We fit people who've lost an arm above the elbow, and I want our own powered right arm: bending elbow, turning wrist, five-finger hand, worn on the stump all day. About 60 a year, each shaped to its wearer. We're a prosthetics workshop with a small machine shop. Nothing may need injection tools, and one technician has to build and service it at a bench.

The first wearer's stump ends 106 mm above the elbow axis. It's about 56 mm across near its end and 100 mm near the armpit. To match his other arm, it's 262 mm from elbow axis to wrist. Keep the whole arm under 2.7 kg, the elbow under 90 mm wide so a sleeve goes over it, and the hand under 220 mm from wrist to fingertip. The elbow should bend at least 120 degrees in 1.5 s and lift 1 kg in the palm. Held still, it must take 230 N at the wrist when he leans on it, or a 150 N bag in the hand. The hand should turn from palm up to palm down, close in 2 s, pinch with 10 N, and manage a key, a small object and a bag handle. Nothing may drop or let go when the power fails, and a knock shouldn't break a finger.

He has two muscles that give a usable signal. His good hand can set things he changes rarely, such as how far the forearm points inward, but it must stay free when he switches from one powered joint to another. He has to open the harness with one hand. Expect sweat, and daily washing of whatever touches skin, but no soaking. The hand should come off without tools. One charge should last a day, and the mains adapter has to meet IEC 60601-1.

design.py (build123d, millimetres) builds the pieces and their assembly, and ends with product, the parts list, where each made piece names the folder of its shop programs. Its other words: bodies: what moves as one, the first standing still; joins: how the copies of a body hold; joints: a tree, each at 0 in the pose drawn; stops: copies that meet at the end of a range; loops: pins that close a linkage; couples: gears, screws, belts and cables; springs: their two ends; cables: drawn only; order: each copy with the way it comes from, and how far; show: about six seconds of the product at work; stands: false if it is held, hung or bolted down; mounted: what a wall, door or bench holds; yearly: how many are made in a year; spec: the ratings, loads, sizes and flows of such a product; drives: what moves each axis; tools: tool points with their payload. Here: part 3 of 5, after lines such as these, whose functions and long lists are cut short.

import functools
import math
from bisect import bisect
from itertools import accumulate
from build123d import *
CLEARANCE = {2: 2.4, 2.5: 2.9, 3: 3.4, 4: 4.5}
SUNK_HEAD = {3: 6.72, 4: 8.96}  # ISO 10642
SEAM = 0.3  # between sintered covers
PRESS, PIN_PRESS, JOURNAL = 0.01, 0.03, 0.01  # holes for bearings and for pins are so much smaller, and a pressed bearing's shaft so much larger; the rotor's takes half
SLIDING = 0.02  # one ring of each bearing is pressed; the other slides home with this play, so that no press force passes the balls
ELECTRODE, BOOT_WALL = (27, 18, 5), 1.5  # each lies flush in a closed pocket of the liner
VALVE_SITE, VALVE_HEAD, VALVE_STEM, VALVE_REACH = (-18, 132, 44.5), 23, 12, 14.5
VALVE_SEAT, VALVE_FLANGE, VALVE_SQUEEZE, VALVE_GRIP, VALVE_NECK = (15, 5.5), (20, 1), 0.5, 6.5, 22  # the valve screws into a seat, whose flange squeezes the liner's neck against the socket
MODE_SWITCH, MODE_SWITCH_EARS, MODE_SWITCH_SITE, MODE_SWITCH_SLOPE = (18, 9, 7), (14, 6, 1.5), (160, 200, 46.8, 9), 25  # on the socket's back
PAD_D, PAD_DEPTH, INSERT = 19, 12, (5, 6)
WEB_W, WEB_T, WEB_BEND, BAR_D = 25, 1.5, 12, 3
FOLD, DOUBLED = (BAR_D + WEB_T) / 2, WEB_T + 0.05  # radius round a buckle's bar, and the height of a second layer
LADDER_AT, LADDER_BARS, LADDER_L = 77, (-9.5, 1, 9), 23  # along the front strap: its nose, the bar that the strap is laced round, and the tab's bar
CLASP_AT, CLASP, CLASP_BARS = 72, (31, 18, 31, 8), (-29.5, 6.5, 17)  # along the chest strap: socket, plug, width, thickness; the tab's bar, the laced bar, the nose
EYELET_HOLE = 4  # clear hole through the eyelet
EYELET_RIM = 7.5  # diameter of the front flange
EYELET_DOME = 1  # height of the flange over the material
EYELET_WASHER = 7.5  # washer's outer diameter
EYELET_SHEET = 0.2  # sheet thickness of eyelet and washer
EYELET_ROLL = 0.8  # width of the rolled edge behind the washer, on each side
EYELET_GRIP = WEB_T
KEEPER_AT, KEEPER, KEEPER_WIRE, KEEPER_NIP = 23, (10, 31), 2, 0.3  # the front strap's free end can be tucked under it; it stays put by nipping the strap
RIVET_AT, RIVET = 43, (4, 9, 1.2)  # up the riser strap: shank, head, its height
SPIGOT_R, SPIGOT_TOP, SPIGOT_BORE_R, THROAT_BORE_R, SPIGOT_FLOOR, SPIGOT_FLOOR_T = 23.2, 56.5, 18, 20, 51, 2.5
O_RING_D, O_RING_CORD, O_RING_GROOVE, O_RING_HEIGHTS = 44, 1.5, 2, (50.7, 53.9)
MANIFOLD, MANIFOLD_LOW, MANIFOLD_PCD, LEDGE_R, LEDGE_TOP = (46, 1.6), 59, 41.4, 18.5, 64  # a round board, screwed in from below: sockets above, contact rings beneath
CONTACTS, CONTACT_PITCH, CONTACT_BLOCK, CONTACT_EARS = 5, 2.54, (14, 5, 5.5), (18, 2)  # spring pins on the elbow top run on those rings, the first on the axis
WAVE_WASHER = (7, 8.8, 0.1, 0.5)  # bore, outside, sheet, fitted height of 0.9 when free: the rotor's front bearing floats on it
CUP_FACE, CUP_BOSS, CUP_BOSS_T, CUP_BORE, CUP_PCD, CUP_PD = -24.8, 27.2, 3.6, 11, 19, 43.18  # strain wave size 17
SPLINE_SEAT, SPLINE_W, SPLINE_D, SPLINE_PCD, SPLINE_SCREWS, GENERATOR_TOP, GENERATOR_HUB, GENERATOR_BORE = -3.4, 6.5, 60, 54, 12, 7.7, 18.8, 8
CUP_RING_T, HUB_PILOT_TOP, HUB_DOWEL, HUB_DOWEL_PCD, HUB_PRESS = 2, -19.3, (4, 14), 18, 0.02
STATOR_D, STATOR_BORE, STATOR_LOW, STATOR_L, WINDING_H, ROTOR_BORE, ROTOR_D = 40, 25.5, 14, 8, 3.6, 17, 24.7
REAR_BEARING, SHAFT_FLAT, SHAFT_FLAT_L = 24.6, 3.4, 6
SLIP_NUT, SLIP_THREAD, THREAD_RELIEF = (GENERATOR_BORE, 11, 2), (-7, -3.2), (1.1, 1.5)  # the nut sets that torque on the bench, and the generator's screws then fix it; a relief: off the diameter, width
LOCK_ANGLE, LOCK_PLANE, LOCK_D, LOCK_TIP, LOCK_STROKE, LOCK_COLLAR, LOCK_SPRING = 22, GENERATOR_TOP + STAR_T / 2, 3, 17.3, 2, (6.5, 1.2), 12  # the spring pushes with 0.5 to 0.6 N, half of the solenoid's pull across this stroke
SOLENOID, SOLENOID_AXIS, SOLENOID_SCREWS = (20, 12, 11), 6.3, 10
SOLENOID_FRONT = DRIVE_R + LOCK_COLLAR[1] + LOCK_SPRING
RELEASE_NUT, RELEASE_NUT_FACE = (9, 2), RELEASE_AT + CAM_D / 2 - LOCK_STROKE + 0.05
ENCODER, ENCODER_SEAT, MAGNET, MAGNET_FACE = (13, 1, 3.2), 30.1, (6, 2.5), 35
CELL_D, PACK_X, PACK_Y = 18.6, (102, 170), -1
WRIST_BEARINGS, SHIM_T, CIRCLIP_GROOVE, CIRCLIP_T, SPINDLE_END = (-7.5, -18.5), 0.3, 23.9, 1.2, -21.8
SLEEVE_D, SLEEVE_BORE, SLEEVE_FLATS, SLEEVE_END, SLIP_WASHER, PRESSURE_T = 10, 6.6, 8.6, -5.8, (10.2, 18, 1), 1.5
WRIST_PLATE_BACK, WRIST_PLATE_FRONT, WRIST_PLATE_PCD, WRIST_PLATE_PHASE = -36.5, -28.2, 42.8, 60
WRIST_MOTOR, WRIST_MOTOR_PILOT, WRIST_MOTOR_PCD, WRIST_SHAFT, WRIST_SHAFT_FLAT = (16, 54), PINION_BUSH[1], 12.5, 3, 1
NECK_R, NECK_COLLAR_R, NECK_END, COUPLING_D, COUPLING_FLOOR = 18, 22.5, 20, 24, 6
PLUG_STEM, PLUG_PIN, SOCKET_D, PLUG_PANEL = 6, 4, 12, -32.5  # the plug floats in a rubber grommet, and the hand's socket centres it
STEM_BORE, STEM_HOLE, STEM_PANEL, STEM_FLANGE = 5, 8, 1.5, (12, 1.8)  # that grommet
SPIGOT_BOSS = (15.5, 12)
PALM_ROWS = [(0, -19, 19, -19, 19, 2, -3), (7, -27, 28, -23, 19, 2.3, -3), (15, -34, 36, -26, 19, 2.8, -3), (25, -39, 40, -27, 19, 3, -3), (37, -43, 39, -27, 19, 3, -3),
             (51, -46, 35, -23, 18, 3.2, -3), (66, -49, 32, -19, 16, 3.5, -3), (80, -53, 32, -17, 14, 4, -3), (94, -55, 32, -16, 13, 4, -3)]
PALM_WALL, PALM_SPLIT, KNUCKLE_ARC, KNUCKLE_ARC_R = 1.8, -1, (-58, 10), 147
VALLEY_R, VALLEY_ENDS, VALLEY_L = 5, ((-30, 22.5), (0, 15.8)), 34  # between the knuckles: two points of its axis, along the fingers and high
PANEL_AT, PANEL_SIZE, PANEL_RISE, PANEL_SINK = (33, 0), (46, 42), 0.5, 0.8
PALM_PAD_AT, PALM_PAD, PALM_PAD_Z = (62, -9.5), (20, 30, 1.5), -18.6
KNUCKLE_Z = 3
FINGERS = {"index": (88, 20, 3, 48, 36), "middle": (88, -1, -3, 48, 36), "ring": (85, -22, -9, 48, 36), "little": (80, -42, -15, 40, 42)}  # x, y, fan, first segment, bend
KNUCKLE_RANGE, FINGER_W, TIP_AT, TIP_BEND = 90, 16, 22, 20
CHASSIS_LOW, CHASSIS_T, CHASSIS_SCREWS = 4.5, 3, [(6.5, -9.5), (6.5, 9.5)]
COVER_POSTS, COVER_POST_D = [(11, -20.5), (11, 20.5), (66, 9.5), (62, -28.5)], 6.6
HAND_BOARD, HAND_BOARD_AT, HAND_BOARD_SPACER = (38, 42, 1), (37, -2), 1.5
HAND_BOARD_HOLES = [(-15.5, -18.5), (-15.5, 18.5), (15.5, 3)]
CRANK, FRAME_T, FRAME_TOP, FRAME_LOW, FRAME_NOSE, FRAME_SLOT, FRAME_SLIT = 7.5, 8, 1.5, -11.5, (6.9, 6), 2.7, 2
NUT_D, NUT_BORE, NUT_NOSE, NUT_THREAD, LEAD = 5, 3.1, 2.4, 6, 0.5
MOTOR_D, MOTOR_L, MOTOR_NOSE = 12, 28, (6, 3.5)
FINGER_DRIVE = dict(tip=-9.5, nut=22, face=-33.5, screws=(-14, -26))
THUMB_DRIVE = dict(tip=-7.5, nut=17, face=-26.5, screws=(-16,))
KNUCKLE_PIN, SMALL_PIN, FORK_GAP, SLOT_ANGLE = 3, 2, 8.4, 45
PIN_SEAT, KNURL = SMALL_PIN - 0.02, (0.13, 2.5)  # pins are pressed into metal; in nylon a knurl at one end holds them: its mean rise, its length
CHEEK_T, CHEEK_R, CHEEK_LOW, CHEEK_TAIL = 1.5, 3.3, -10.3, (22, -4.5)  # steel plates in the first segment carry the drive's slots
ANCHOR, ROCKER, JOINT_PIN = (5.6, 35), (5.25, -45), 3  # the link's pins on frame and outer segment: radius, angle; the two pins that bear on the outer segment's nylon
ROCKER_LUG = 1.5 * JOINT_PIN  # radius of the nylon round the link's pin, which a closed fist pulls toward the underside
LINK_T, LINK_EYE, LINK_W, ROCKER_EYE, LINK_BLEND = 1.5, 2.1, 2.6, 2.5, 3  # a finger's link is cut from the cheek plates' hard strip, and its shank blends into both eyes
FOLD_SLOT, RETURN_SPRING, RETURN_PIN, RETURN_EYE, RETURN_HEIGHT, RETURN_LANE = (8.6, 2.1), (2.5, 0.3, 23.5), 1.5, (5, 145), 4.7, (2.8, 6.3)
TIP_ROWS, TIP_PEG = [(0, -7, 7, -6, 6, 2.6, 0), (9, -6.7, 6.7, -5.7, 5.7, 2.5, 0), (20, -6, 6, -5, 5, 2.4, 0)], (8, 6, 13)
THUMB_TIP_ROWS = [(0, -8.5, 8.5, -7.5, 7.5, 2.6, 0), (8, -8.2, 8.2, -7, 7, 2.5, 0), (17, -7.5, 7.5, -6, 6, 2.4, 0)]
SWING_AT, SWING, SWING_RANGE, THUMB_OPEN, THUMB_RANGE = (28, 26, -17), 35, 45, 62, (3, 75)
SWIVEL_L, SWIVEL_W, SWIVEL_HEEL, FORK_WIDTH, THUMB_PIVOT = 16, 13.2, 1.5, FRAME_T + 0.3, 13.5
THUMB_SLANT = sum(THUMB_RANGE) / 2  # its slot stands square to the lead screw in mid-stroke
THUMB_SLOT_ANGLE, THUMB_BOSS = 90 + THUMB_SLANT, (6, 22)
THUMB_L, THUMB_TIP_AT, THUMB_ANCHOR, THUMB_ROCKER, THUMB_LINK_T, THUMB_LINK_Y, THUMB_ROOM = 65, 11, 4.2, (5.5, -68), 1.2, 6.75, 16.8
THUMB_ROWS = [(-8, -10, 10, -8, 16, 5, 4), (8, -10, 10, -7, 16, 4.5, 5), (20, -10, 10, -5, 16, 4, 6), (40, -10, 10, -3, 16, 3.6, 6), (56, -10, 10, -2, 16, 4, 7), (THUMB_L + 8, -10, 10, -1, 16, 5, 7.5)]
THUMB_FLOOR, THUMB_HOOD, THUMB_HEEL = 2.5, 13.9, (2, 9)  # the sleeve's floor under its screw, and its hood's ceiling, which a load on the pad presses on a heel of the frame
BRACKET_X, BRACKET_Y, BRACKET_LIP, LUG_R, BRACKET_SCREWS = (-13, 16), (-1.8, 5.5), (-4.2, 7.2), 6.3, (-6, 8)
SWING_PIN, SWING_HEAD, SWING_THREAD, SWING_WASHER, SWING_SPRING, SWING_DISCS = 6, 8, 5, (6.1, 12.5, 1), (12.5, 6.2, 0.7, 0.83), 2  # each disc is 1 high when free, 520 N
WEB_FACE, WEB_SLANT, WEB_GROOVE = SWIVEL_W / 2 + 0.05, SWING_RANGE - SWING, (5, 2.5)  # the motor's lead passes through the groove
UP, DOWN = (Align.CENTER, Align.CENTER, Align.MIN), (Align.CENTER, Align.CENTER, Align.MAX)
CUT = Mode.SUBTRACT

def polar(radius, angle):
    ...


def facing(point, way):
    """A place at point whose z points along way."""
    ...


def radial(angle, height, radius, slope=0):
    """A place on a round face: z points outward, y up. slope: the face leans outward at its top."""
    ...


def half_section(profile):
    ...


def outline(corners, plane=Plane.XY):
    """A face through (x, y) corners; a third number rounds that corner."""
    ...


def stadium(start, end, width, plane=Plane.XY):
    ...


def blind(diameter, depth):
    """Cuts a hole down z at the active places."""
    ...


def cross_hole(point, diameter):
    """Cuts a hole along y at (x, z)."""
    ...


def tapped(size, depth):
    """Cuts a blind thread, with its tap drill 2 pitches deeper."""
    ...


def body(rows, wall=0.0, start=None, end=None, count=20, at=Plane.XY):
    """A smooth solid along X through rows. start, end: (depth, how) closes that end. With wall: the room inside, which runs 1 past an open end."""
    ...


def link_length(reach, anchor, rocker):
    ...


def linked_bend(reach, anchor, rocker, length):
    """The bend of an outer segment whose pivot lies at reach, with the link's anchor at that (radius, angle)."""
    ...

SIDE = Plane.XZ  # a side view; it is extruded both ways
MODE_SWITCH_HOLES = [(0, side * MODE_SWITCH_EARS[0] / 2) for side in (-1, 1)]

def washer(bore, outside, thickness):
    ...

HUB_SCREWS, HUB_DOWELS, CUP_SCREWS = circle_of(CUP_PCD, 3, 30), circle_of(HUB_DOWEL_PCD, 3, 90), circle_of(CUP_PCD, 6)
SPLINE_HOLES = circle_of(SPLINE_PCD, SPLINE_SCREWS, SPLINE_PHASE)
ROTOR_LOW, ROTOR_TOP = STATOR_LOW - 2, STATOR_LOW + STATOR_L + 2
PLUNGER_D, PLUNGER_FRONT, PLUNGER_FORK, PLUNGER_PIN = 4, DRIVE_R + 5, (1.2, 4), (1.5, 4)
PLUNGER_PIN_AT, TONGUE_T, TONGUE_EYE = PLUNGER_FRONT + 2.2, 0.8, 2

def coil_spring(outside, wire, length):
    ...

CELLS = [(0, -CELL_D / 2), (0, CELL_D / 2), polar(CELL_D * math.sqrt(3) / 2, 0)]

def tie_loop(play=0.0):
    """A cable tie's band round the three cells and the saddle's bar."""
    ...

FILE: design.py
# ================================================================ hand
KNUCKLES = {name: Location((x, y, KNUCKLE_Z), (0, 0, fan)) for name, (x, y, fan, _, _) in FINGERS.items()}  # in the hand
FRAME_SCREWS = [tuple((knuckle * Pos(x, 0, 0)).position)[:2] for knuckle in KNUCKLES.values() for x in FINGER_DRIVE["screws"]]

BRACKET_HOLES = [(SWING_AT[0] + x, SWING_AT[1] + sum(BRACKET_Y) / 2) for x in BRACKET_SCREWS]
BOARD_POSTS = [(HAND_BOARD_AT[0] + x, HAND_BOARD_AT[1] + y) for x, y in HAND_BOARD_HOLES]
CHASSIS_TOP, POST_SEAT = CHASSIS_LOW + CHASSIS_T, 2.9
CHASSIS_OUTLINE = [(1, -13.5, 1), (6, -15, 2), (8, -22, 2), (16, -27, 6), (48, -36, 6), (68.5, -43.2, 2), (74.2, -22, 8), (77.4, -2, 8), (77, 24, 2), (52, 25, 8), (40, 31.5, 3), (18.5, 31.5, 2), (15, 25, 3), (8, 23, 2), (6, 15, 2), (1, 13.5, 1)]
CHASSIS_WINDOWS = [((15, -12), (15, 12), 4.5), ((33, -14), (33, 12), 14)]
PIN_SLOT = (polar(CRANK - 0.1, -SLOT_ANGLE), polar(CRANK * math.sqrt(2) + 0.1, -SLOT_ANGLE))  # in the first segment
THUMB_SLOT = (*(polar(r, THUMB_SLOT_ANGLE) for r in (CRANK - 0.1, CRANK / math.cos(math.radians(THUMB_RANGE[1] - THUMB_SLANT)) + 0.1)), SMALL_PIN + 0.06)  # in the swivel, from its pivot
THUMB_JOINT = (THUMB_L, CRANK)
THUMB_LINK_L = link_length(THUMB_JOINT, (THUMB_ANCHOR, THUMB_SLOT_ANGLE - THUMB_RANGE[1]), THUMB_ROCKER)
THUMB_TIP_BEND, THUMB_TIP_RANGE = (linked_bend(THUMB_JOINT, (THUMB_ANCHOR, THUMB_SLOT_ANGLE - angle), THUMB_ROCKER, THUMB_LINK_L) for angle in (THUMB_OPEN, THUMB_RANGE[0]))
END_VIEW = Plane.YZ


def make_chassis():
    with BuildPart() as chassis:
        with BuildSketch():
            add(outline(CHASSIS_OUTLINE))
            for window in CHASSIS_WINDOWS:
                add(stadium(*window), mode=CUT)
            for size, places in ((CLEARANCE[4], CHASSIS_SCREWS), (CLEARANCE[2.5], FRAME_SCREWS), (CLEARANCE[3], BRACKET_HOLES), (2.6, COVER_POSTS), (2, BOARD_POSTS)):
                with Locations(places):
                    Circle(size / 2, mode=CUT)
        extrude(amount=CHASSIS_T)
    return chassis.part


def frame_slot(drive):
    """The nut's cross pin runs here."""
    return stadium((drive["tip"] + 1.6, -CRANK), (12, -CRANK), FRAME_SLOT, SIDE)


def drive_frame(drive, nose):
    with BuildPart() as frame:
        extrude(outline([(drive["face"], FRAME_LOW), *nose, (drive["face"], FRAME_TOP)], SIDE), FRAME_T / 2, both=True)
        with Locations(facing((drive["face"], 0, -CRANK), (-1, 0, 0))):
            blind(NUT_D, 60)
            blind(MOTOR_NOSE[0], MOTOR_NOSE[1] + 0.8)
            blind(MOTOR_NOSE[0] - LEAD, MOTOR_NOSE[1] + 2)
        extrude(frame_slot(drive), FRAME_T, both=True, mode=CUT)
        with Locations([(x, 0, FRAME_TOP) for x in drive["screws"]]):
            blind(2.5, FRAME_TOP + CRANK)
        cross_hole((0, 0), KNUCKLE_PIN - PIN_PRESS)
    return frame.part


SLIT_END, SLIT_FLOOR = -1, FRAME_TOP + 0.1


def make_finger_frame():
    with BuildPart() as frame:
        add(drive_frame(FINGER_DRIVE, [(4.5, FRAME_LOW, 1), (FRAME_NOSE[0], -3, 3), (*FRAME_NOSE, 3), (-2.5, FRAME_NOSE[1], 4), (-7, FRAME_TOP, 4)]))
        with Locations((SLIT_END, 0, 0)):
            Box(20, FRAME_SLIT, 30, align=(Align.MIN, Align.CENTER, Align.CENTER), mode=CUT)  # for the link
        with Locations((0, 0, SLIT_FLOOR)):
            Box(20, FRAME_SLIT, 10, align=UP, mode=CUT)
        cross_hole(polar(*ANCHOR), PIN_SEAT)
    return frame.part


def make_thumb_frame():
    (rear, front), top = THUMB_HEEL, THUMB_HOOD - 0.1
    heel = [(-front - 3, FRAME_LOW, 4), (-front, -top, 1), (-rear, -top, 1), (3 - rear, FRAME_LOW, 4)]
    return drive_frame(THUMB_DRIVE, [*heel, (4, FRAME_LOW, 1), (4, 4, 3.9), (-4, 4, 3), (-7, FRAME_TOP, 4)])


def nut_profile(drive):
    """The cross pin lies at z = 0, the thread at the far end."""
    end, r = -drive["nut"], NUT_D / 2 - 0.025
    return [(1.5, end), (r, end, 0.3), (r, NUT_NOSE, 0.3), (NUT_BORE / 2, NUT_NOSE), (NUT_BORE / 2, end + NUT_THREAD), (1.5, end + NUT_THREAD)]


def drive_nut(drive):
    with BuildPart() as nut:
        revolve(half_section(nut_profile(drive)))
        cross_hole((0, 0), PIN_SEAT)
    return nut.part


def make_finger_nut():
    return drive_nut(FINGER_DRIVE)


def make_thumb_nut():
    return drive_nut(THUMB_DRIVE)


LINK_HOLE, ROCKER_HOLE = SMALL_PIN + 0.03, JOINT_PIN + 0.03


def finger_link(finger):
    length, (travel, slot) = finger_link_length(finger), FOLD_SLOT
    end = (slot - SMALL_PIN) / 2
    with BuildPart() as bar:
        with BuildSketch() as plan:
            Rectangle(length, LINK_W, align=(Align.MIN, Align.CENTER))
            add(stadium((0, 0), (travel, 0), 2 * LINK_EYE))
            add(stadium((end, 0), (travel, 0), slot), mode=CUT)
            with Locations((length, 0)):
                Circle(ROCKER_EYE)
                Circle(ROCKER_HOLE / 2, mode=CUT)
            fillet(plan.vertices().filter_by(lambda v: math.isclose(abs(v.Y), LINK_W / 2, abs_tol=0.01)), LINK_BLEND)
        extrude(amount=LINK_T)
    return bar.part


def finger_link_length(finger):
    return link_length((FINGERS[finger][3], 0), ANCHOR, ROCKER)


def make_finger_link():
    return finger_link("index")


def make_little_link():
    return finger_link("little")


def make_thumb_link():
    with BuildPart() as bar:
        with BuildSketch():
            Rectangle(THUMB_LINK_L, LINK_W, align=(Align.MIN, Align.CENTER))
            with Locations((0, 0), (THUMB_LINK_L, 0)):
                Circle(LINK_EYE)
                Circle(LINK_HOLE / 2, mode=CUT)
        extrude(amount=THUMB_LINK_T)
    return bar.part


def middle_bend(finger):
    length, bend = FINGERS[finger][3:]
    return linked_bend((length, 0), (ANCHOR[0], ANCHOR[1] + bend), ROCKER, finger_link_length(finger))


def return_pins(finger):
    """The two pins that the return spring is hooked on, in the first segment."""
    x, z = polar(RETURN_EYE[0], RETURN_EYE[1] - middle_bend(finger))
    x += FINGERS[finger][3]
    return (round(x - math.sqrt((RETURN_SPRING[2] + RETURN_PIN) ** 2 - (z - RETURN_HEIGHT) ** 2), 2), RETURN_HEIGHT), (x, z)


def make_return_spring():
    return coil_spring(*RETURN_SPRING)


MIDDLE_R, MIDDLE_RANGE = 7, 108
RUNNING, SKIM = 0.04, 0.03  # play of the pin holes in nylon as sintered, and what the reamer adds


def first_segment(finger):
    (length, bend), (hook, _) = FINGERS[finger][3:], return_pins(finger)
    rows = [(-8, -8, 8, -8, 8, 4.5, 0), (6, -8, 8, -9, 9, 4.5, 0), (18, -8, 8, -9, 9, 3.4, 0), (length - 14, -7.6, 7.6, -7.4, 7.8, 3, 0), (length + MIDDLE_R, -7.4, 7.4, -MIDDLE_R, MIDDLE_R, 4, 0)]
    with BuildPart() as segment:
        add(body(rows, start=(8, "y"), end=(MIDDLE_R, "y"), count=28))
        extrude(outline([(-1, -4), (1.5, -9.2, 3), (9.6, -11.6, 3), (17, -6.5), (12, -2)], SIDE), 7.1, both=True)  # cheeks round the slots
        with BuildSketch(SIDE):
            Circle(7.9)
            add(outline([(-10, 12), (-10, -14), (14.6, -14), (14.6, -3), (12.6, 7.1), (4, 7.4), (4, 12)]))
            add(stadium((length, 0), (length + polar(12, -MIDDLE_RANGE)[0], polar(12, -MIDDLE_RANGE)[1]), 2 * MIDDLE_R + 1))
            with Locations((length, 0)):
                Rectangle(12, 24, align=(Align.MIN, Align.CENTER))
                Rectangle(6, 24)
                with Locations(polar(ROCKER[0], ROCKER[1] - MIDDLE_RANGE)):
                    Circle(ROCKER_LUG + 0.5)
        extrude(amount=FORK_GAP / 2, both=True, mode=CUT)
        with Locations((length / 2, 0, 0)):
            Box(length - 12, LINK_T + 1.3, 10.4, mode=CUT)  # tunnel for the link
        with Locations((hook[0] - RETURN_SPRING[0], 0, 0)):
            Box(length, *RETURN_LANE, align=(Align.MIN, Align.CENTER, Align.MIN), mode=CUT)
        (tail, under), top = CHEEK_TAIL, CHEEK_R + 0.05
        pocket = [(-12, top), (tail + 0.2, top), (tail + 0.2, under - 0.05), (16, under - 0.05), (9.5, -12.2), (-12, -12.2)]
        for side in (-1, 1):
            extrude(outline(pocket, SIDE.offset(-side * FORK_GAP / 2)), CHEEK_T + 0.05, dir=(0, side, 0), mode=CUT)
        extrude(stadium(*PIN_SLOT, SMALL_PIN + 0.6, SIDE), 10, both=True, mode=CUT)
        cross_hole((0, 0), KNUCKLE_PIN + RUNNING)
        cross_hole((length, 0), JOINT_PIN + RUNNING)
        cross_hole(hook, RETURN_PIN + RUNNING)
        cross_hole(polar(ANCHOR[0], ANCHOR[1] + bend), SMALL_PIN + 0.8)  # the link's pin is driven in and out here
    return segment.part


def make_cheek_plate():
    tail, under = CHEEK_TAIL
    with BuildPart() as plate:
        with BuildSketch():
            add(outline([(-CHEEK_R, CHEEK_R, 3), (-CHEEK_R, -1.4, 3), (5.6, CHEEK_LOW, 3), (10.3, CHEEK_LOW, 3), (15, under, 2), (tail, under, 1), (tail, CHEEK_R, 1)]))
            Circle(KNUCKLE_PIN / 2 + 0.05, mode=CUT)
            add(stadium(*PIN_SLOT, SMALL_PIN + 0.15), mode=CUT)
        extrude(amount=CHEEK_T)
    return plate.part


def make_first_segment():
    return first_segment("index")


def make_little_segment():
    return first_segment("little")


def tip_place(at):
    return Location((at, 0, 0), (0, TIP_BEND, 0))


def tip_peg(grow=0.0):
    """The peg that a grip tip is glued on."""
    width, height, length = TIP_PEG
    with BuildPart() as peg:
        for x, taper in ((0, 0), (length + grow, 1)):
            with BuildSketch(END_VIEW.offset(x)):
                RectangleRounded(width + 2 * grow - taper, height + 2 * grow - taper, 2)
        loft()
    return peg.part


def outer_segment(rows, at):
    with BuildPart() as segment:
        add(body(rows, start=(-rows[0][0], "y"), count=22))
        with Locations(tip_place(at)):
            Box(20, 30, 30, align=(Align.MIN, Align.CENTER, Align.CENTER), mode=CUT)
        add(tip_place(at) * tip_peg())
    return segment.part


def make_second_segment():
    rows = [(-MIDDLE_R, -7.4, 7.4, -MIDDLE_R, MIDDLE_R, 4, 0), (8, -7.4, 7.4, -MIDDLE_R, MIDDLE_R, 3.2, 0), (18, -7.1, 7.1, -6, 6.2, 2.7, 0), (27, -7, 7, -5.4, 5.4, 2.6, 0)]
    with BuildPart() as segment:
        add(outer_segment(rows, TIP_AT))
        for side in (-1, 1):  # the tongue between the first segment's cheeks
            plane = SIDE.offset(side * (FORK_GAP / 2 - 0.2))
            with BuildSketch(plane):
                add(stadium((0, 0), polar(12, MIDDLE_RANGE - 180), 2 * MIDDLE_R + 1.2))
                Rectangle(12, 20, align=(Align.MAX, Align.CENTER))
            extrude(amount=5 * side, mode=CUT)
        with BuildSketch(SIDE):
            with Locations(polar(*ROCKER)):
                Circle(ROCKER_LUG)
        extrude(amount=FORK_GAP / 2 - 0.2, both=True)
        extrude(outline([(-9, 4.6), (-9, -9), (7, -9), (7, -0.8), (2.4, -0.6), (0, 4.6)], SIDE), LINK_T / 2 + 0.3, both=True, mode=CUT)  # for the link
        extrude(outline([(-9, 7), (-9, -9), (0.3, -9), (-3.5, 7)], SIDE), RETURN_LANE[0] / 2, both=True, mode=CUT)  # for the spring
        cross_hole((0, 0), JOINT_PIN + RUNNING)
        cross_hole(polar(*ROCKER), JOINT_PIN + RUNNING)
        cross_hole(polar(*RETURN_EYE), RETURN_PIN + RUNNING)
    return segment.part


def grip_skin(rows):
    return body(rows, end=(6, "dome"))


def grip_tip(rows):
    with BuildPart() as tip:
        add(grip_skin(rows))
        add(tip_peg(0.05), mode=CUT)
    return tip.part


def make_finger_grip():
    return grip_tip(TIP_ROWS)


def make_thumb_grip():
    return grip_tip(THUMB_TIP_ROWS)


def from_pivot(point):
    return point[0], point[1] + THUMB_PIVOT


def swivel_outline():
    half = SWIVEL_L / 2
    return outline([(-half, -SWIVEL_W / 2), (half, -SWIVEL_W / 2), (half, 7), (4.2, THUMB_PIVOT + 3.4, 4), (-5.4, THUMB_PIVOT + 11.4, 3), (-10.4, THUMB_PIVOT + 6.4, 3), (-half, THUMB_PIVOT - 2, 4)], SIDE)


def swivel_slot():
    return stadium(from_pivot(THUMB_SLOT[0]), from_pivot(THUMB_SLOT[1]), THUMB_SLOT[2], SIDE)


def swivel_end_view():
    """Round where it turns past the bracket's web, and a heel that meets it."""
    side = SWIVEL_W / 2
    with BuildSketch(END_VIEW) as view:
        Circle(side)
        add(outline([(0, -side), (side, -side, SWIVEL_HEEL), (side, 30), (-side, 30), (-side, 0), (0, 0)]))
    return view.sketch


def make_swivel():
    with BuildPart() as swivel:
        extrude(swivel_outline(), SWIVEL_W / 2, both=True)
        extrude(swivel_end_view(), 15, both=True, mode=Mode.INTERSECT)
        with Locations((0, 0, SWIVEL_W / 2)):
            Box(30, FORK_WIDTH, 30, align=UP, mode=CUT)
        Cylinder(SWING_PIN / 2, 30, rotation=(0, 90, 0), mode=CUT)
        extrude(swivel_slot(), 10, both=True, mode=CUT)
        cross_hole((0, THUMB_PIVOT), KNUCKLE_PIN + 0.03)
        cross_hole(from_pivot(polar(THUMB_ANCHOR, THUMB_SLOT_ANGLE)), PIN_SEAT)
    return swivel.part


BRACKET_TOP, WEB = CHASSIS_LOW - SWING_AT[2], Rot(-WEB_SLANT, 0, 0)  # in the bracket: z square to the web's face
SWING_PLATE_AT = SWIVEL_L / 2 + SWING_WASHER[2]
SWING_SEAT = SWING_PLATE_AT + PRESSURE_T + SWING_DISCS * SWING_SPRING[3]
LUG_FACES, SWING_SLOT = (-SWING_PLATE_AT, 12.7), (1.5, 1.2)
SWING_RELIEF = (LUG_FACES[0] + 0.3, LUG_FACES[0] + 0.3 + THREAD_RELIEF[1])
SWING_PIN_PROFILE = [(0, BRACKET_X[0]), (SWING_THREAD / 2, BRACKET_X[0], 0.5), (SWING_THREAD / 2, SWING_RELIEF[0]), *(((SWING_THREAD - THREAD_RELIEF[0]) / 2, z) for z in SWING_RELIEF),
                     (SWING_PIN / 2 - 0.015, SWING_RELIEF[1], 0.2), (SWING_PIN / 2 - 0.015, SWING_SEAT), (SWING_HEAD / 2 - 0.015, SWING_SEAT), (SWING_HEAD / 2 - 0.015, BRACKET_X[1], 0.3), (0, BRACKET_X[1])]


def make_swing_pin():
    with BuildPart() as pin:  # its head slides in the front lug
        revolve(half_section(SWING_PIN_PROFILE))
        with Locations((0, 0, BRACKET_X[1])):
            Box(2 * SWING_HEAD, *SWING_SLOT, align=DOWN, mode=CUT)
    return pin.part


def make_swing_washer():
    return washer(*SWING_WASHER)


def make_swing_pressure_plate():
    with BuildPart() as plate:  # its straight edge lies against the web, so that no slip reaches the pin
        with BuildSketch():
            Circle(SWING_WASHER[1] / 2)
            add(outline([(-5, 0), (5, 0), (5, WEB_FACE - 0.05, 0.5), (-5, WEB_FACE - 0.05, 0.5)]))
            Circle(SWING_PIN / 2 + 0.1, mode=CUT)
        extrude(amount=PRESSURE_T)
    return plate.part


def make_thumb_bracket():
    (rear, front), (inner, outer) = LUG_FACES, BRACKET_Y
    with BuildPart() as bracket:
        with BuildSketch(END_VIEW.offset(BRACKET_X[0])):
            Circle(LUG_R)
            add(outline([(LUG_R, 0), (outer, BRACKET_TOP), (inner, BRACKET_TOP), (inner, 10, 6), BRACKET_LIP, (-LUG_R, 2, 6), (-LUG_R, 0)]))
        extrude(amount=BRACKET_X[1] - BRACKET_X[0])
        with Locations(WEB * Pos((rear + front) / 2, 0, WEB_FACE)):
            Box(front - rear, 30, 20, align=DOWN, mode=CUT)
        with Locations(WEB * Pos(0, 0, WEB_FACE)):
            Box(WEB_GROOVE[0], 30, WEB_GROOVE[1], align=UP, mode=CUT)
        for size, end, way in ((SWING_THREAD, BRACKET_X[0], -1), (SWING_HEAD, BRACKET_X[1], 1)):
            with Locations(facing((end, 0, 0), (way, 0, 0))):
                blind(size, 5)
        with Locations([(x, sum(BRACKET_Y) / 2, BRACKET_TOP) for x in BRACKET_SCREWS]):
            tapped(3, 6)
    return bracket.part


THUMB_SCREW = facing((-THUMB_DRIVE["screws"][0], 0, -FRAME_TOP - THUMB_FLOOR), (0, 0, -1))
THUMB_TIP_R = 8


def make_thumb_sleeve():
    with BuildPart() as sleeve:
        add(body(THUMB_ROWS, start=(10, "y"), end=(THUMB_TIP_R, "y"), count=28))
        with Locations((THUMB_JOINT[0], 0, THUMB_JOINT[1])):
            Cylinder(THUMB_BOSS[0] / 2, THUMB_BOSS[1], rotation=(90, 0, 0))  # for the tip's pin
        extrude(outline([(-12, -12), (14.5, -12), (12.5, 2), (12.5, THUMB_HOOD), (1, THUMB_HOOD), (1, 18), (-12, 18)], SIDE), THUMB_ROOM / 2, both=True, mode=CUT)  # hood over the swivel
        with BuildSketch(END_VIEW):
            with Locations((0, CRANK)):
                Circle(MOTOR_D / 2 + 0.25)
            with Locations((0, -FRAME_TOP)):
                Rectangle(FRAME_T + 0.3, FRAME_TOP - FRAME_LOW + 0.2, align=(Align.CENTER, Align.MIN))
            with Locations((0, 4)):
                Rectangle(THUMB_ROOM, 6.4)  # lanes for the link and the motor's lead
        extrude(amount=THUMB_L, mode=CUT)
        with BuildSketch(SIDE):
            with Locations(THUMB_JOINT):
                Circle(THUMB_TIP_R + 0.5)
                add(Rectangle(14, 30, align=(Align.MIN, Align.CENTER), mode=Mode.PRIVATE))
                Rectangle(5, 30)
            add(stadium(THUMB_JOINT, (THUMB_L, -4), 2 * THUMB_TIP_R + 1))
        extrude(amount=THUMB_ROOM / 2, both=True, mode=CUT)
        with Locations(THUMB_SCREW):
            blind(CLEARANCE[2.5], 3)
            Cylinder(2.6, 6, align=UP, mode=CUT)
        cross_hole(THUMB_JOINT, SMALL_PIN + RUNNING)
        with Locations(SIDE.location * Pos(*polar(THUMB_ANCHOR, THUMB_SLOT_ANGLE - THUMB_OPEN), -5)):
            blind(SMALL_PIN + 0.5, 8)  # the link's pin goes in here
    return sleeve.part


def make_thumb_tip():
    rows = [(-THUMB_TIP_R + 0.5, -8.2, 8.2, -7.5, 7.5, 4, 0), (5, -8.2, 8.2, -7.5, 7.5, 3.4, 0), (16, -8.2, 8.2, -7.2, 7.2, 2.6, 0)]
    with BuildPart() as segment:
        add(outer_segment(rows, THUMB_TIP_AT))
        extrude(outline([(-9, 1), (-9, -9), (5.2, -9), (5.2, -2.5), (-2, -2.4)], SIDE.offset(-THUMB_LINK_Y + 0.25)), 4, dir=(0, 1, 0), mode=CUT)  # for the link
        cross_hole((0, 0), SMALL_PIN + RUNNING)
        cross_hole(polar(*THUMB_ROCKER), SMALL_PIN + RUNNING)
    return segment.part


def knuckle_edge(wall):
    """The palm ends in a rounded edge on the arc of the knuckles."""
    with BuildPart() as disc:
        with BuildSketch(Plane.XZ):
            with BuildLine():
                edge = ThreePointArc((KNUCKLE_ARC_R - 22 - wall, -28), (KNUCKLE_ARC_R - wall, KNUCKLE_Z), (KNUCKLE_ARC_R - 16 - wall, 28))
                Polyline(edge @ 1, (0, 28), (0, -28), edge @ 0)
            make_face()
        revolve(revolution_arc=180)
    return Location((*KNUCKLE_ARC, 0), (0, 0, -90)) * disc.part


def finger_rooms(wall):
    """Where the fingers stand in the palm's edge; with a wall, the solid round them."""
    side = outline([(20, 20), (-7 - wall, 20), (-9 - wall, -1), (-12 - wall, -5), (-12 - wall, -30), (20, -30)], SIDE)
    with BuildPart() as room:
        extrude(side, FINGER_W / 2 + 0.5 + 3 * wall, both=True)
    return [knuckle * room.part for knuckle in KNUCKLES.values()]


def valleys(wall):
    """The hollows between the knuckles; with a wall, the solid under them."""
    knuckles = list(KNUCKLES.values())
    with BuildPart() as hollows:
        for pair in zip(knuckles, knuckles[1:]):
            start, end = (sum(((knuckle * Pos(x, 0, high - KNUCKLE_Z)).position for knuckle in pair), Vector()) / 2 for x, high in VALLEY_ENDS)
            with Locations(facing(start, end - start)):
                Cylinder(VALLEY_R + wall, VALLEY_L, align=UP)
    return hollows.solids()


def thumb_room():
    """What the thumb sweeps through in the palm's side."""
    with BuildPart() as room:
        with BuildSketch(END_VIEW.offset(-21)):
            add(outline([(0, 0), polar(50, -128), polar(70, -55), polar(50, 22)]))
            for angle in (-90 + SWING - SWING_RANGE, -90 + SWING + SWING_RANGE):
                with Locations(Rot(0, 0, angle)):
                    Rectangle(40, 21.4, align=(Align.MIN, Align.CENTER))
            Circle(LUG_R + 1.4, mode=CUT)
        extrude(amount=40)
        with BuildSketch(END_VIEW.offset(BRACKET_X[0] - 0.5)):
            Rectangle(2 * LUG_R + 1, 20, align=(Align.CENTER, Align.MAX))
            Circle(LUG_R + 1.7)
        extrude(amount=18.5 - BRACKET_X[0])
        with BuildSketch(END_VIEW.offset(-SWIVEL_L / 2 - 0.4)):
            Circle(SWIVEL_W / 2 + 4)
        extrude(amount=SWIVEL_L + 0.8)
    return Pos(SWING_AT) * room.part


def panel_oval(grow):
    with BuildPart() as oval:
        with BuildSketch(Plane.XY.offset(CHASSIS_TOP)):
            with Locations(PANEL_AT):
                Ellipse(PANEL_SIZE[0] / 2 + grow, PANEL_SIZE[1] / 2 + grow)
        extrude(amount=20)
    return oval.part


@functools.cache
def palm_skin(wall=0.0):
    return body(PALM_ROWS, wall)


@functools.cache
def palm_shell():
    """Both covers as one hollow body, with their posts."""
    with BuildPart() as room:
        add(palm_skin(PALM_WALL))
        add(knuckle_edge(PALM_WALL), mode=Mode.INTERSECT)
        add(finger_rooms(1.3), mode=CUT)
        add(valleys(PALM_WALL - 0.3), mode=CUT)
        with Locations(COVER_POSTS):
            Cylinder(COVER_POST_D / 2, 70, mode=CUT)
        with Locations((*PALM_PAD_AT, PALM_PAD_Z + PALM_WALL)):
            Box(PALM_PAD[0] + 4, PALM_PAD[1] + 4, 15, align=DOWN, mode=CUT)
    with BuildPart() as shell:
        add(palm_skin())
        add(knuckle_edge(0), mode=Mode.INTERSECT)
        add(room.part, mode=CUT)
        add(finger_rooms(0), mode=CUT)
        with Locations([knuckle * Pos(-12, 0, (FRAME_TOP + FRAME_LOW) / 2) for knuckle in KNUCKLES.values()]):
            Box(12, FRAME_T + 0.6, FRAME_TOP - FRAME_LOW + 0.6, mode=CUT)
        with Locations(facing((SPIGOT_BOSS[1], 0, 0), (1, 0, 0))):
            blind(2 * SPIGOT_BOSS[0] + 0.4, 14)
        with BuildSketch(Plane.XY.offset(CHASSIS_LOW)):
            add(outline(CHASSIS_OUTLINE))
            offset(amount=SEAM)
        extrude(amount=CHASSIS_T, mode=CUT)
    return shell.part


def make_back_cover():
    with BuildPart() as cover:
        add(palm_shell())
        with Locations((40, 0, PALM_SPLIT + 0.1)):
            Box(140, 140, 40, align=DOWN, mode=CUT)
        with BuildSketch(Plane.XY.offset(CHASSIS_LOW)):  # it goes on over the chassis
            add(outline(CHASSIS_OUTLINE))
            offset(amount=SEAM)
        extrude(amount=-10, mode=CUT)
        with Locations([(*p, CHASSIS_TOP) for p in COVER_POSTS]):
            blind(COVER_POST_D + SEAM, 10)  # the posts end on the chassis
        add(panel_oval(SEAM) - Pos(0, 0, -PANEL_SINK) * palm_skin(), mode=CUT)
        add(valleys(0), mode=CUT)
        with Locations([facing((*p, CHASSIS_TOP), (0, 0, -1)) for p in COVER_POSTS]):
            blind(1.7, 5.5)
        with Locations([(*p, CHASSIS_TOP) for p in FRAME_SCREWS + BRACKET_HOLES]):
            Cylinder(3.1, 1.9, align=UP, mode=CUT)  # room for the screws' heads
    return cover.part


def make_palm_cover():
    with BuildPart() as cover:
        add(palm_shell())
        with Locations((40, 0, PALM_SPLIT - 0.1)):
            Box(140, 140, 40, align=UP, mode=CUT)
        with Locations([(*p, CHASSIS_LOW) for p in COVER_POSTS]):
            Cylinder(3.1, 8, align=DOWN)
        add(thumb_room(), mode=CUT)
        with BuildSketch(Plane.XY.offset(PALM_PAD_Z)):
            with Locations(PALM_PAD_AT):
                RectangleRounded(PALM_PAD[0] + 0.6, PALM_PAD[1] + 0.6, 7.3)
        extrude(amount=-10, mode=CUT)
        with Locations([facing((*p, POST_SEAT), (0, 0, -1)) for p in COVER_POSTS]):
            blind(2.5, 6)
            Cylinder(2.3, 35, align=UP, mode=CUT)
    return cover.part


def make_back_panel():
    with BuildPart() as panel:
        add(panel_oval(0))
        add(Pos(0, 0, PANEL_RISE) * palm_skin(), mode=Mode.INTERSECT)
        add(Pos(0, 0, 0.05 - PANEL_SINK) * palm_skin(), mode=CUT)
    return panel.part


def make_palm_pad():
    with BuildPart() as pad:
        with BuildSketch():
            RectangleRounded(*PALM_PAD[:2], 7)
        extrude(amount=PALM_PAD[2])
    return pad.part


# ================================================================ bought parts, drawn simply
CAP_HEADS = {2: (3.8, 2, 1.5), 2.5: (4.5, 2.5, 2), 3: (5.5, 3, 2.5)}  # ISO 4762: across, high, key
BUTTON_HEADS = {2.5: (4.7, 1.4, 1.5), 3: (5.7, 1.65, 2), 4: (7.6, 2.2, 2.5)}  # ISO 7380
SUNK_KEYS, SET_KEYS = {3: 2, 4: 2.5}, {3: 1.5}


def turned(profile):
    with BuildPart() as piece:
        revolve(half_section(profile))
    return piece.part


def make_ring(bore, outside, width, inner_edge=0.0, outer_edge=0.0):
    return turned([(r / 2, z, edge) if edge else (r / 2, z) for r, z, edge in ((bore, 0, inner_edge), (outside, 0, outer_edge), (outside, width, outer_edge), (bore, width, inner_edge))])


def make_block(length, width, height):
    with BuildPart() as block:
        with BuildSketch():
            RectangleRounded(length, width, 0.8)
        extrude(amount=height)
    return block.part


def make_grommet(hole, length):
    return make_ring(hole - 0.8, hole - 0.04, length, 0.15)


def socket_screw(size, length, head, key, depth):
    with BuildPart() as screw:
        revolve(half_section([(0, -length), (size / 2, -length, 0.1 * size), *head]))
        with BuildSketch(Plane.XY.offset(head[-1][1])):
            RegularPolygon(key / 2, 6, major_radius=False)
        extrude(amount=-depth, mode=CUT)
    return screw.part


def make_cap_screw(size, length):
    across, high, key = CAP_HEADS[size]
    return socket_screw(size, length, [(size / 2, 0), (across / 2, 0), (across / 2, high, 0.1 * size), (0, high)], key, 0.55 * high)


def make_button_screw(size, length):
    across, high, key = BUTTON_HEADS[size]
    crown = [(across / 2 * r, high * z) for r, z in ((1, 0), (1, 0.15), (0.9, 0.42), (0.72, 0.73), (0.45, 1), (0, 1))]
    return socket_screw(size, length, [(size / 2, 0), *crown], key, 0.6 * high)


def make_sunk_screw(size, length):
    return socket_screw(size, length, [(size / 2, (size - SUNK_HEAD[size]) / 2), (SUNK_HEAD[size] / 2, 0), (0, 0)], SUNK_KEYS[size], 0.42 * size)


def make_set_screw(size, length):
    return socket_screw(size, length, [(size / 2, 0), (0, 0)], SET_KEYS[size], 0.4 * length)


def make_tapping_screw(length):
    with BuildPart() as screw:
        revolve(half_section([(0, -length), (0.2, -length), (1.1, 1.8 - length), (1.1, 0), (2.1, 0), (2.1, 1.8, 0.7), (0, 1.8)]))
        with Locations((0, 0, 1.8)), PolarLocations(0, 2, angular_range=180):
            Box(2.2, 0.5, 1, align=DOWN, mode=CUT)
    return screw.part


def make_dowel(diameter, length):
    return turned([(0, 0), (diameter / 2, 0, 0.2), (diameter / 2, length, 0.2), (0, length)])


def make_knurled_pin(diameter, length):
    across, band = diameter + KNURL[0], KNURL[1]
    return turned([(0, 0), (diameter / 2, 0, 0.2), (diameter / 2, length - band), (across / 2, length - band + 0.3), (across / 2, length, 0.2), (0, length)])


def make_insert():
    return turned([(2, -INSERT[1]), (INSERT[0] / 2, -INSERT[1]), (INSERT[0] / 2, 0), (2, 0)])


def make_rivet_post():
    shank, head, high = RIVET
    return turned([(0, -high), (head / 2, -high, 0.6), (head / 2, 0), (shank / 2, 0), (shank / 2, WEB_T + high / 2, 0.2), (0, WEB_T + high / 2)])


def make_rivet_cap():
    shank, head, high = RIVET
    return turned([(shank / 2, 0), (head / 2, 0), (head / 2, high, 0.8), (0, high), (0, high / 2), (shank / 2, high / 2)])


def make_eyelet_eyelet():
    wide = (EYELET_RIM - EYELET_HOLE) / 4  # half the flange's width
    back = -EYELET_GRIP - EYELET_SHEET  # the washer's rear face
    with BuildPart() as eyelet:
        with BuildSketch(Plane.XZ):
            with Locations((EYELET_HOLE / 2 + wide, 0)):  # the flange is a hollow dome
                Ellipse(wide, EYELET_DOME)
                Ellipse(wide - EYELET_SHEET, EYELET_DOME - EYELET_SHEET, mode=Mode.SUBTRACT)
                Rectangle(2 * EYELET_RIM, EYELET_RIM, align=(Align.CENTER, Align.MAX), mode=Mode.SUBTRACT)
        revolve(axis=Axis.Z)
        with BuildSketch(Plane.XZ):
            with Locations((EYELET_HOLE / 2 + EYELET_ROLL / 2, back)):  # the tube's end, rolled over the washer
                Circle(EYELET_ROLL / 2)
                Circle(EYELET_ROLL / 2 - EYELET_SHEET * 0.8, mode=Mode.SUBTRACT)
                Rectangle(2 * EYELET_RIM, EYELET_RIM, align=(Align.CENTER, Align.MIN), mode=Mode.SUBTRACT)
            with Locations((EYELET_HOLE / 2, back)):
                Rectangle(EYELET_SHEET, -back, align=(Align.MIN, Align.MIN))
        revolve(axis=Axis.Z)
    return eyelet.part


def make_eyelet_washer():
    with BuildPart() as washer:
        with Locations((0, 0, -EYELET_GRIP - EYELET_SHEET / 2)):
            Cylinder(EYELET_WASHER / 2, EYELET_SHEET)
            Cylinder(EYELET_HOLE / 2 + EYELET_SHEET + 0.05, EYELET_SHEET, mode=Mode.SUBTRACT)
    return washer.part


def make_round_nut(size, across, thick):
    with BuildPart() as nut:
        revolve(half_section([(size / 2, 0, 0.15), (across / 2, 0), (across / 2, thick, 0.3), (size / 2, thick, 0.15)]))
        with Locations((0, 0, thick)):
            Box(2 * across, 0.15 * size, 0.4 * thick, align=DOWN, mode=CUT)
    return nut.part


def make_panel_nut():
    with BuildPart() as nut:
        revolve(half_section([(4, 0, 0.2), (7.54, 0), (7.54, 3.32), (6.37, 4), (4, 4, 0.2)]))
        with BuildSketch():
            RegularPolygon(6.5, 6, major_radius=False)
        extrude(amount=4, mode=Mode.INTERSECT)
    return nut.part


def make_o_ring(bore):
    with BuildPart() as ring:
        Torus((bore + O_RING_CORD) / 2, O_RING_CORD / 2)
    return ring.part


def make_wave_washer():
    bore, outside, sheet, high = WAVE_WASHER
    rims = [Edge.make_spline([(*polar(d / 2, angle), (high - sheet) * (1 + math.cos(math.radians(3 * angle))) / 2) for angle in range(0, 360, 10)], periodic=True) for d in (bore, outside)]
    with BuildPart() as washer:
        extrude(Face.make_surface_from_curves(*rims), amount=sheet, dir=(0, 0, 1))
    return washer.part


def make_circlip():
    inner = CIRCLIP_GROOVE / 2
    with BuildPart() as clip:
        with BuildSketch():
            with Locations((0, 0.6)):
                Circle(inner + 2.4)
            Rectangle(12.2, inner + 5, align=(Align.CENTER, Align.MAX))
            Circle(inner + 4.4, mode=Mode.INTERSECT)
            Circle(inner, mode=CUT)
            Rectangle(4.2, inner + 5, align=(Align.CENTER, Align.MAX), mode=CUT)
            with Locations((-4.1, -13.7), (4.1, -13.7)):
                Circle(1, mode=CUT)
        extrude(amount=CIRCLIP_T)
    return clip.part


def make_keeper():
    with BuildPart() as keeper:
        with BuildSketch(END_VIEW):
            RectangleRounded(KEEPER[1] - 2, WEB_T + KEEPER_WIRE, 1.5)
            RectangleRounded(WEB_W, WEB_T - KEEPER_NIP, 0.3, mode=CUT)
        extrude(amount=KEEPER[0] / 2, both=True)
    return keeper.part


def strap_bars(places, nose=None):
    """Round bars across a buckle's window; the nose lies one layer of webbing higher."""
    with Locations([(x, 0, DOUBLED if x == nose else 0) for x in places]):
        Cylinder(BAR_D / 2, WEB_W + 3, rotation=(90, 0, 0))


def make_ladder_lock():
    with BuildPart() as lock:
        with BuildSketch(SIDE.offset(WEB_W / 2 + 0.5), SIDE.offset(-WEB_W / 2 - 2.5)):
            with Locations((0, DOUBLED / 2)):
                RectangleRounded(LADDER_L, BAR_D + DOUBLED + 0.6, 1.5)
        extrude(amount=2)
        strap_bars(LADDER_BARS, LADDER_BARS[0])
    return lock.part


def clasp_body(start, end, window):
    """One half's block, with the window for its strap."""
    width, thick = CLASP[2:]
    with BuildPart() as block:
        extrude(outline([(start, -thick / 2, 1.5), (end, -thick / 2, 1.5), (end, thick / 2, 1.5), (start, thick / 2, 1.5)], SIDE), width / 2, both=True)
        with Locations((sum(window) / 2, 0, 0)):
            Box(window[1] - window[0], WEB_W + 1, 2 * thick, mode=CUT)
    return block.part


CLASP_MOUTH, CLASP_POCKET = 6, (22, 26, 5.2)


def make_clasp_socket():
    length, _, width, thick = CLASP
    with BuildPart() as socket:
        add(clasp_body(-length - 0.5, 0, (-length - 1, CLASP_BARS[0] + 5)))
        Box(*CLASP_POCKET, align=(Align.MAX, Align.CENTER, Align.CENTER), mode=CUT)
        with Locations((-CLASP_MOUTH, 0, 0)):
            Box(14, width, CLASP_POCKET[2], align=(Align.MAX, Align.CENTER, Align.CENTER), mode=CUT)
        with Locations([(-CLASP_MOUTH - 7, side * 19, 0) for side in (-1, 1)]):
            Cylinder(8, thick, mode=CUT)  # finger and thumb reach the prongs here
        strap_bars(CLASP_BARS[:1])
    return socket.part


def make_clasp_plug():
    (_, length, width, _), arm, tip = CLASP, CLASP_POCKET[1] / 2 - 0.2, CLASP_POCKET[0] - 1
    prong = [(1, arm - 2.8), (1, arm), (-CLASP_MOUTH - 0.2, arm), (-CLASP_MOUTH - 0.2, width / 2), (-14, width / 2 - 1), (-tip, 7.5), (-tip, 5.5), (-14, arm - 2.8)]
    with BuildPart() as plug:
        add(clasp_body(0, length + 1, (CLASP_BARS[1] - 4, length + 2)))
        for side in (-1, 1):
            extrude(outline([(x, side * y) for x, y in prong]), CLASP_POCKET[2] / 2 - 0.2, both=True)
        strap_bars(CLASP_BARS[1:], CLASP_BARS[2])
    return plug.part

def make_electrode():
    with BuildPart() as electrode:  # its skin face lies on z = 0
        with BuildSketch():
            RectangleRounded(ELECTRODE[1], ELECTRODE[0], 2)
        extrude(amount=ELECTRODE[2] - 0.5)
        with GridLocations(0, 9, 1, 3):
            Box(13, 5, 0.5, align=DOWN)
    return electrode.part


def make_valve():
    return turned([(1.5, -VALVE_REACH), (VALVE_STEM / 2, -VALVE_REACH, 0.5), (VALVE_STEM / 2, 0), (VALVE_HEAD / 2, 0), (VALVE_HEAD / 2, 5, 1.8), (6.5, 5), (6.5, 7.5, 1.2), (0, 7.5), (0, 3), (1.5, 3)])


def make_valve_seat():
    (across, long), (flange, thick) = VALVE_SEAT, VALVE_FLANGE
    return turned([(VALVE_STEM / 2, 0, 0.3), (across / 2, 0, 0.4), (across / 2, -long), (flange / 2, -long), (flange / 2, -long - thick, 0.4), (VALVE_STEM / 2, -long - thick)])


def make_mode_switch():
    apart, wide, thick = MODE_SWITCH_EARS
    with BuildPart() as switch:
        add(make_block(*MODE_SWITCH))
        with BuildSketch():
            SlotCenterToCenter(apart, wide, rotation=90)
            with Locations(MODE_SWITCH_HOLES):
                Circle(CLEARANCE[2] / 2, mode=CUT)
        extrude(amount=thick)
    return switch.part


def make_contact_block():
    (apart, thick), reach = CONTACT_EARS, MANIFOLD_LOW - SPIGOT_FLOOR
    with BuildPart() as block:
        add(make_block(*CONTACT_BLOCK))
        with BuildSketch():
            SlotCenterToCenter(apart, CONTACT_BLOCK[1])
            with GridLocations(apart, 0, 2, 1):
                Circle(CLEARANCE[2] / 2, mode=CUT)
        extrude(amount=thick)
        with GridLocations(CONTACT_PITCH, 0, CONTACTS, 1):
            add(turned([(0, 0), (0.55, 0), (0.55, reach, 0.35), (0, reach)]))
    return block.part


def make_stem_grommet():
    bore, waist, rim, lip = STEM_BORE / 2, STEM_HOLE / 2, STEM_FLANGE[0] / 2, STEM_FLANGE[1]
    return turned([(bore, lip, 0.3), (rim, lip, 0.6), (rim, 0), (waist, 0), (waist, -STEM_PANEL), (rim, -STEM_PANEL), (rim, -STEM_PANEL - lip, 0.6), (bore, -STEM_PANEL - lip, 0.3)])


def make_circular_spline():
    with BuildPart() as ring:
        revolve(half_section([(0.501 * CUP_PD, 0), (SPLINE_D / 2, 0, 0.6), (SPLINE_D / 2, SPLINE_W, 0.6), (0.501 * CUP_PD, SPLINE_W)]))
        with Locations(SPLINE_HOLES):
            Hole(1.75, SPLINE_W)
    return ring.part


def make_flexspline():
    r, t, low, boss = 0.4965 * CUP_PD, 0.012 * CUP_PD, CUP_FACE - SPLINE_SEAT, CUP_BOSS / 2
    with BuildPart() as cup:
        revolve(half_section([(CUP_BORE / 2, low), (boss, low), (boss, low + t / 2), (r - 4 * t, low + t / 2), (r - t / 2, low + 4 * t), (r - t / 2, -t), (r, 0), (r, SPLINE_W), (r - 1.5 * t, SPLINE_W),
                              (r - 1.5 * t, low + 4.5 * t), (r - 4.5 * t, low + 1.5 * t), (boss, low + 1.5 * t), (boss, low + CUP_BOSS_T), (CUP_BORE / 2, low + CUP_BOSS_T)]))
        with Locations(CUP_SCREWS):
            Hole(1.75, 30)
        with Locations(HUB_DOWELS):
            Hole((HUB_DOWEL[0] + SLIDING) / 2, 30)
    return cup.part


GENERATOR_SCREWS, GENERATOR_SCREW_HEIGHT = {0: SHAFT_FLAT, -90: GENERATOR_BORE / 2}, 8.8  # round the hub: radius of the screw's tip


def make_wave_generator():
    top, rim, race = GENERATOR_TOP - SPLINE_SEAT, 0.475 * CUP_PD, 0.41 * CUP_PD
    with BuildPart() as plug:
        revolve(half_section([(GENERATOR_BORE / 2, 0), (rim, 0), (rim, 6.2), (race + 1.2, 6.2), (race + 1.2, 3.2), (race - 1.2, 3.2), (race - 1.2, 6.2), (GENERATOR_HUB / 2, 6.2), (GENERATOR_HUB / 2, top), (GENERATOR_BORE / 2, top)]))
        with Locations([radial(angle, GENERATOR_SCREW_HEIGHT, GENERATOR_HUB / 2) for angle in GENERATOR_SCREWS]):
            blind(3, GENERATOR_HUB / 2)
        with Locations((0, 0, 3.6)), PolarLocations(race, 23):
            Sphere(1.5)
    return plug.part


def make_stator_stack():
    with BuildPart() as stack:
        add(make_ring(STATOR_BORE, STATOR_D, STATOR_L))
        with PolarLocations(STATOR_BORE / 2, 12):
            Box(2.4, 1.2, STATOR_L, align=UP, mode=CUT)
    return stack.part


def make_stator_windings():
    inner, outer = STATOR_BORE / 2 + 1.3, STATOR_D / 2 - 1.5
    with BuildPart() as windings:
        for root, end in ((0, -WINDING_H), (STATOR_L, STATOR_L + WINDING_H)):
            revolve(half_section([(inner, root), (outer, root), (outer, end, 1), (inner, end, 1)]))
        with Locations((0, 0, -WINDING_H), (0, 0, STATOR_L + WINDING_H)), PolarLocations((inner + outer) / 2, 12):
            Box(6.5, 0.8, 1.5 * WINDING_H, mode=CUT)
    return windings.part


def make_hall_board():
    with BuildPart() as hall:
        with BuildSketch(Plane.XY.offset(STATOR_L + WINDING_H)):
            Circle(STATOR_D / 2 - 1.7)
            Circle(STATOR_BORE / 2 + 0.4, mode=CUT)
            Rectangle(STATOR_D, STATOR_D, align=(Align.MAX, Align.CENTER), mode=CUT)
        extrude(amount=1.2)
        with Locations((0, 0, STATOR_L + 0.2)), PolarLocations(STATOR_BORE / 2 + 0.65, 3, -120 / 7, 360 / 7):
            Box(1, 2.8, WINDING_H, align=UP)
    return hall.part


def make_motor_rotor():
    with BuildPart() as rotor:
        add(make_ring(ROTOR_BORE, ROTOR_D, ROTOR_TOP - ROTOR_LOW))
        with PolarLocations(ROTOR_D / 2, 14):
            Box(4.2, 0.5, ROTOR_TOP - ROTOR_LOW, align=UP, mode=CUT)
    return rotor.part


PLUNGER_SHOULDER, PLUNGER_END = SOLENOID_FRONT + 10, RELEASE_NUT_FACE + 3
SOLENOID_THREADS = [(-SOLENOID_AXIS, 0, SOLENOID_FRONT + SOLENOID[0] / 2 + k * SOLENOID_SCREWS / 2) for k in (-1, 1)]


def make_solenoid():
    length, width, height = SOLENOID
    with BuildPart() as frame:
        with Locations((-SOLENOID_AXIS, 0, SOLENOID_FRONT)):
            Box(height, width, length, align=(Align.MIN, Align.CENTER, Align.MIN))
        with Locations((0, 0, PLUNGER_SHOULDER + LOCK_STROKE)):
            blind(PLUNGER_D + 0.1, length)
        Hole(1.05, PLUNGER_END)
        with Locations([facing(p, (-1, 0, 0)) for p in SOLENOID_THREADS]):
            blind(2, 3.5)
    return frame.part


def make_plunger():
    with BuildPart() as plunger:
        revolve(half_section([(0, PLUNGER_FRONT), (PLUNGER_D / 2, PLUNGER_FRONT), (PLUNGER_D / 2, PLUNGER_SHOULDER), (1, PLUNGER_SHOULDER), (1, PLUNGER_END, 0.2), (0, PLUNGER_END)]))
        with Locations((0, 0, PLUNGER_FRONT)):
            Box(2 * PLUNGER_D, *PLUNGER_FORK, align=UP, mode=CUT)
        cross_hole((0, PLUNGER_PIN_AT), PLUNGER_PIN[0] - PRESS)
    return plunger.part


def make_release_nut():
    across, thick = RELEASE_NUT
    return turned([(1, 0), (across / 2, 0, 0.2), (across / 2, thick, 0.2), (across / 4, thick), (across / 4, thick + 0.5), (1, thick + 0.5)])


def make_encoder():
    with BuildPart() as module:
        Cylinder(ENCODER[0] / 2, ENCODER[1], align=UP)
        Box(5, 6, ENCODER[2], align=UP)
    return module.part


def make_battery():
    with BuildPart() as pack:
        with BuildSketch(END_VIEW):
            with Locations(CELLS):
                Circle(CELL_D / 2)
            with Locations((CELL_D / math.sqrt(12), 0)):
                Circle(CELL_D / 3)
        extrude(amount=PACK_X[1] - PACK_X[0])
    return pack.part


def make_battery_tie():
    with BuildPart() as tie:
        add(tie_loop())
        with Locations((0, -CELL_D / 2, 0)):
            Box(4.7, 3.6, 5, align=(Align.CENTER, Align.MAX, Align.CENTER))
    return tie.part


def make_panel_fitting(socket):
    """The charge socket, or the switch of the same size."""
    face = [(5, 2), (2.8, 2), (2.8, -8), (1, -8), (1, 0), (0, 0)] if socket else [(5, 1.5, 0.5), (3, 1.5), (3, 3, 0.5), (0, 3)]
    return turned([(0, -13), (3.25, -13), (3.25, -8), (4, -8), (4, 0), (5, 0), *face])


WRIST_SHAFT_L, PLUG_BACK = 11.5, WRIST_PLATE_BACK - 2


def make_wrist_motor():
    with BuildPart() as case:
        revolve(half_section([(0, -WRIST_MOTOR[1]), (WRIST_MOTOR[0] / 2, -WRIST_MOTOR[1], 1), (WRIST_MOTOR[0] / 2, 0), (WRIST_MOTOR_PILOT / 2 - 0.02, 0), (WRIST_MOTOR_PILOT / 2 - 0.02, 2), (WRIST_SHAFT / 2 + 0.03, 2), (WRIST_SHAFT / 2 + 0.03, -6), (0, -6)]))
        with GridLocations(0, WRIST_MOTOR_PCD, 1, 2):
            blind(2, 4.5)
    return case.part


def make_wrist_motor_shaft():
    with BuildPart() as shaft:
        revolve(half_section([(0, -6), (WRIST_SHAFT / 2, -6), (WRIST_SHAFT / 2, WRIST_SHAFT_L, 0.3), (0, WRIST_SHAFT_L)]))
        with Locations((WRIST_SHAFT_FLAT, 0, 2.4)):
            Box(2, 4, 10, align=(Align.MIN, Align.CENTER, Align.MIN), mode=CUT)
    return shaft.part


def make_coaxial_plug():
    front, back, neck = PLUG_PANEL + STEM_FLANGE[1], PLUG_PANEL - STEM_PANEL - STEM_FLANGE[1], STEM_BORE / 2
    return turned([(0, PLUG_BACK), (neck - 0.3, PLUG_BACK), (neck + 0.6, back), (neck, back), (neck, front), (4.5, front), (4.5, front + 1.5), (PLUG_STEM / 2, front + 1.5),
                   (PLUG_STEM / 2, COUPLING_FLOOR - 1), (PLUG_PIN / 2, COUPLING_FLOOR), (PLUG_PIN / 2, NECK_END - 3, 0.8), (0, NECK_END - 3)])


def make_coaxial_socket():
    low = COUPLING_FLOOR + 0.5
    return turned([(PLUG_PIN / 2 + 0.02, low, 0.6), (SOCKET_D / 2, low), (SOCKET_D / 2, NECK_END, 0.4), (0, NECK_END), (0, NECK_END - 2), (PLUG_PIN / 2 + 0.02, NECK_END - 2)])


def make_screw_drive():
    nose, long = MOTOR_NOSE
    return turned([(0, -MOTOR_L), (MOTOR_D / 2, -MOTOR_L, 0.6), (MOTOR_D / 2, 0, 0.3), (nose / 2, 0), (nose / 2, long, 0.3), (1.53, long), (1.53, -4), (0, -4)])


def make_lead_screw(drive):
    return turned([(0, -4), (1.5, -4), (1.5, drive["tip"] - drive["face"], 0.3), (0, drive["tip"] - drive["face"])])


def make_disc_spring(outside, bore, thick, high, count=1):
    """A stack whose discs face each other in turn; its top is an inner edge."""
    land = 0.2
    with BuildPart() as stack:
        for k in range(count):
            (low, to_low), (top, to_top) = ((outside / 2, -land), (bore / 2, land))[::1 if (count - k) % 2 else -1]
            z = k * high
            revolve(half_section([(low, z), (low, z + thick), (top + to_top, z + high), (top, z + high), (top, z + high - thick), (low + to_low, z)]))
    return stack.part


def sideways(point, y):
    """In a finger: a place at (x, z) and y, with z toward -y."""
    return Location((point[0], y, point[1]), (90, 0, 0))
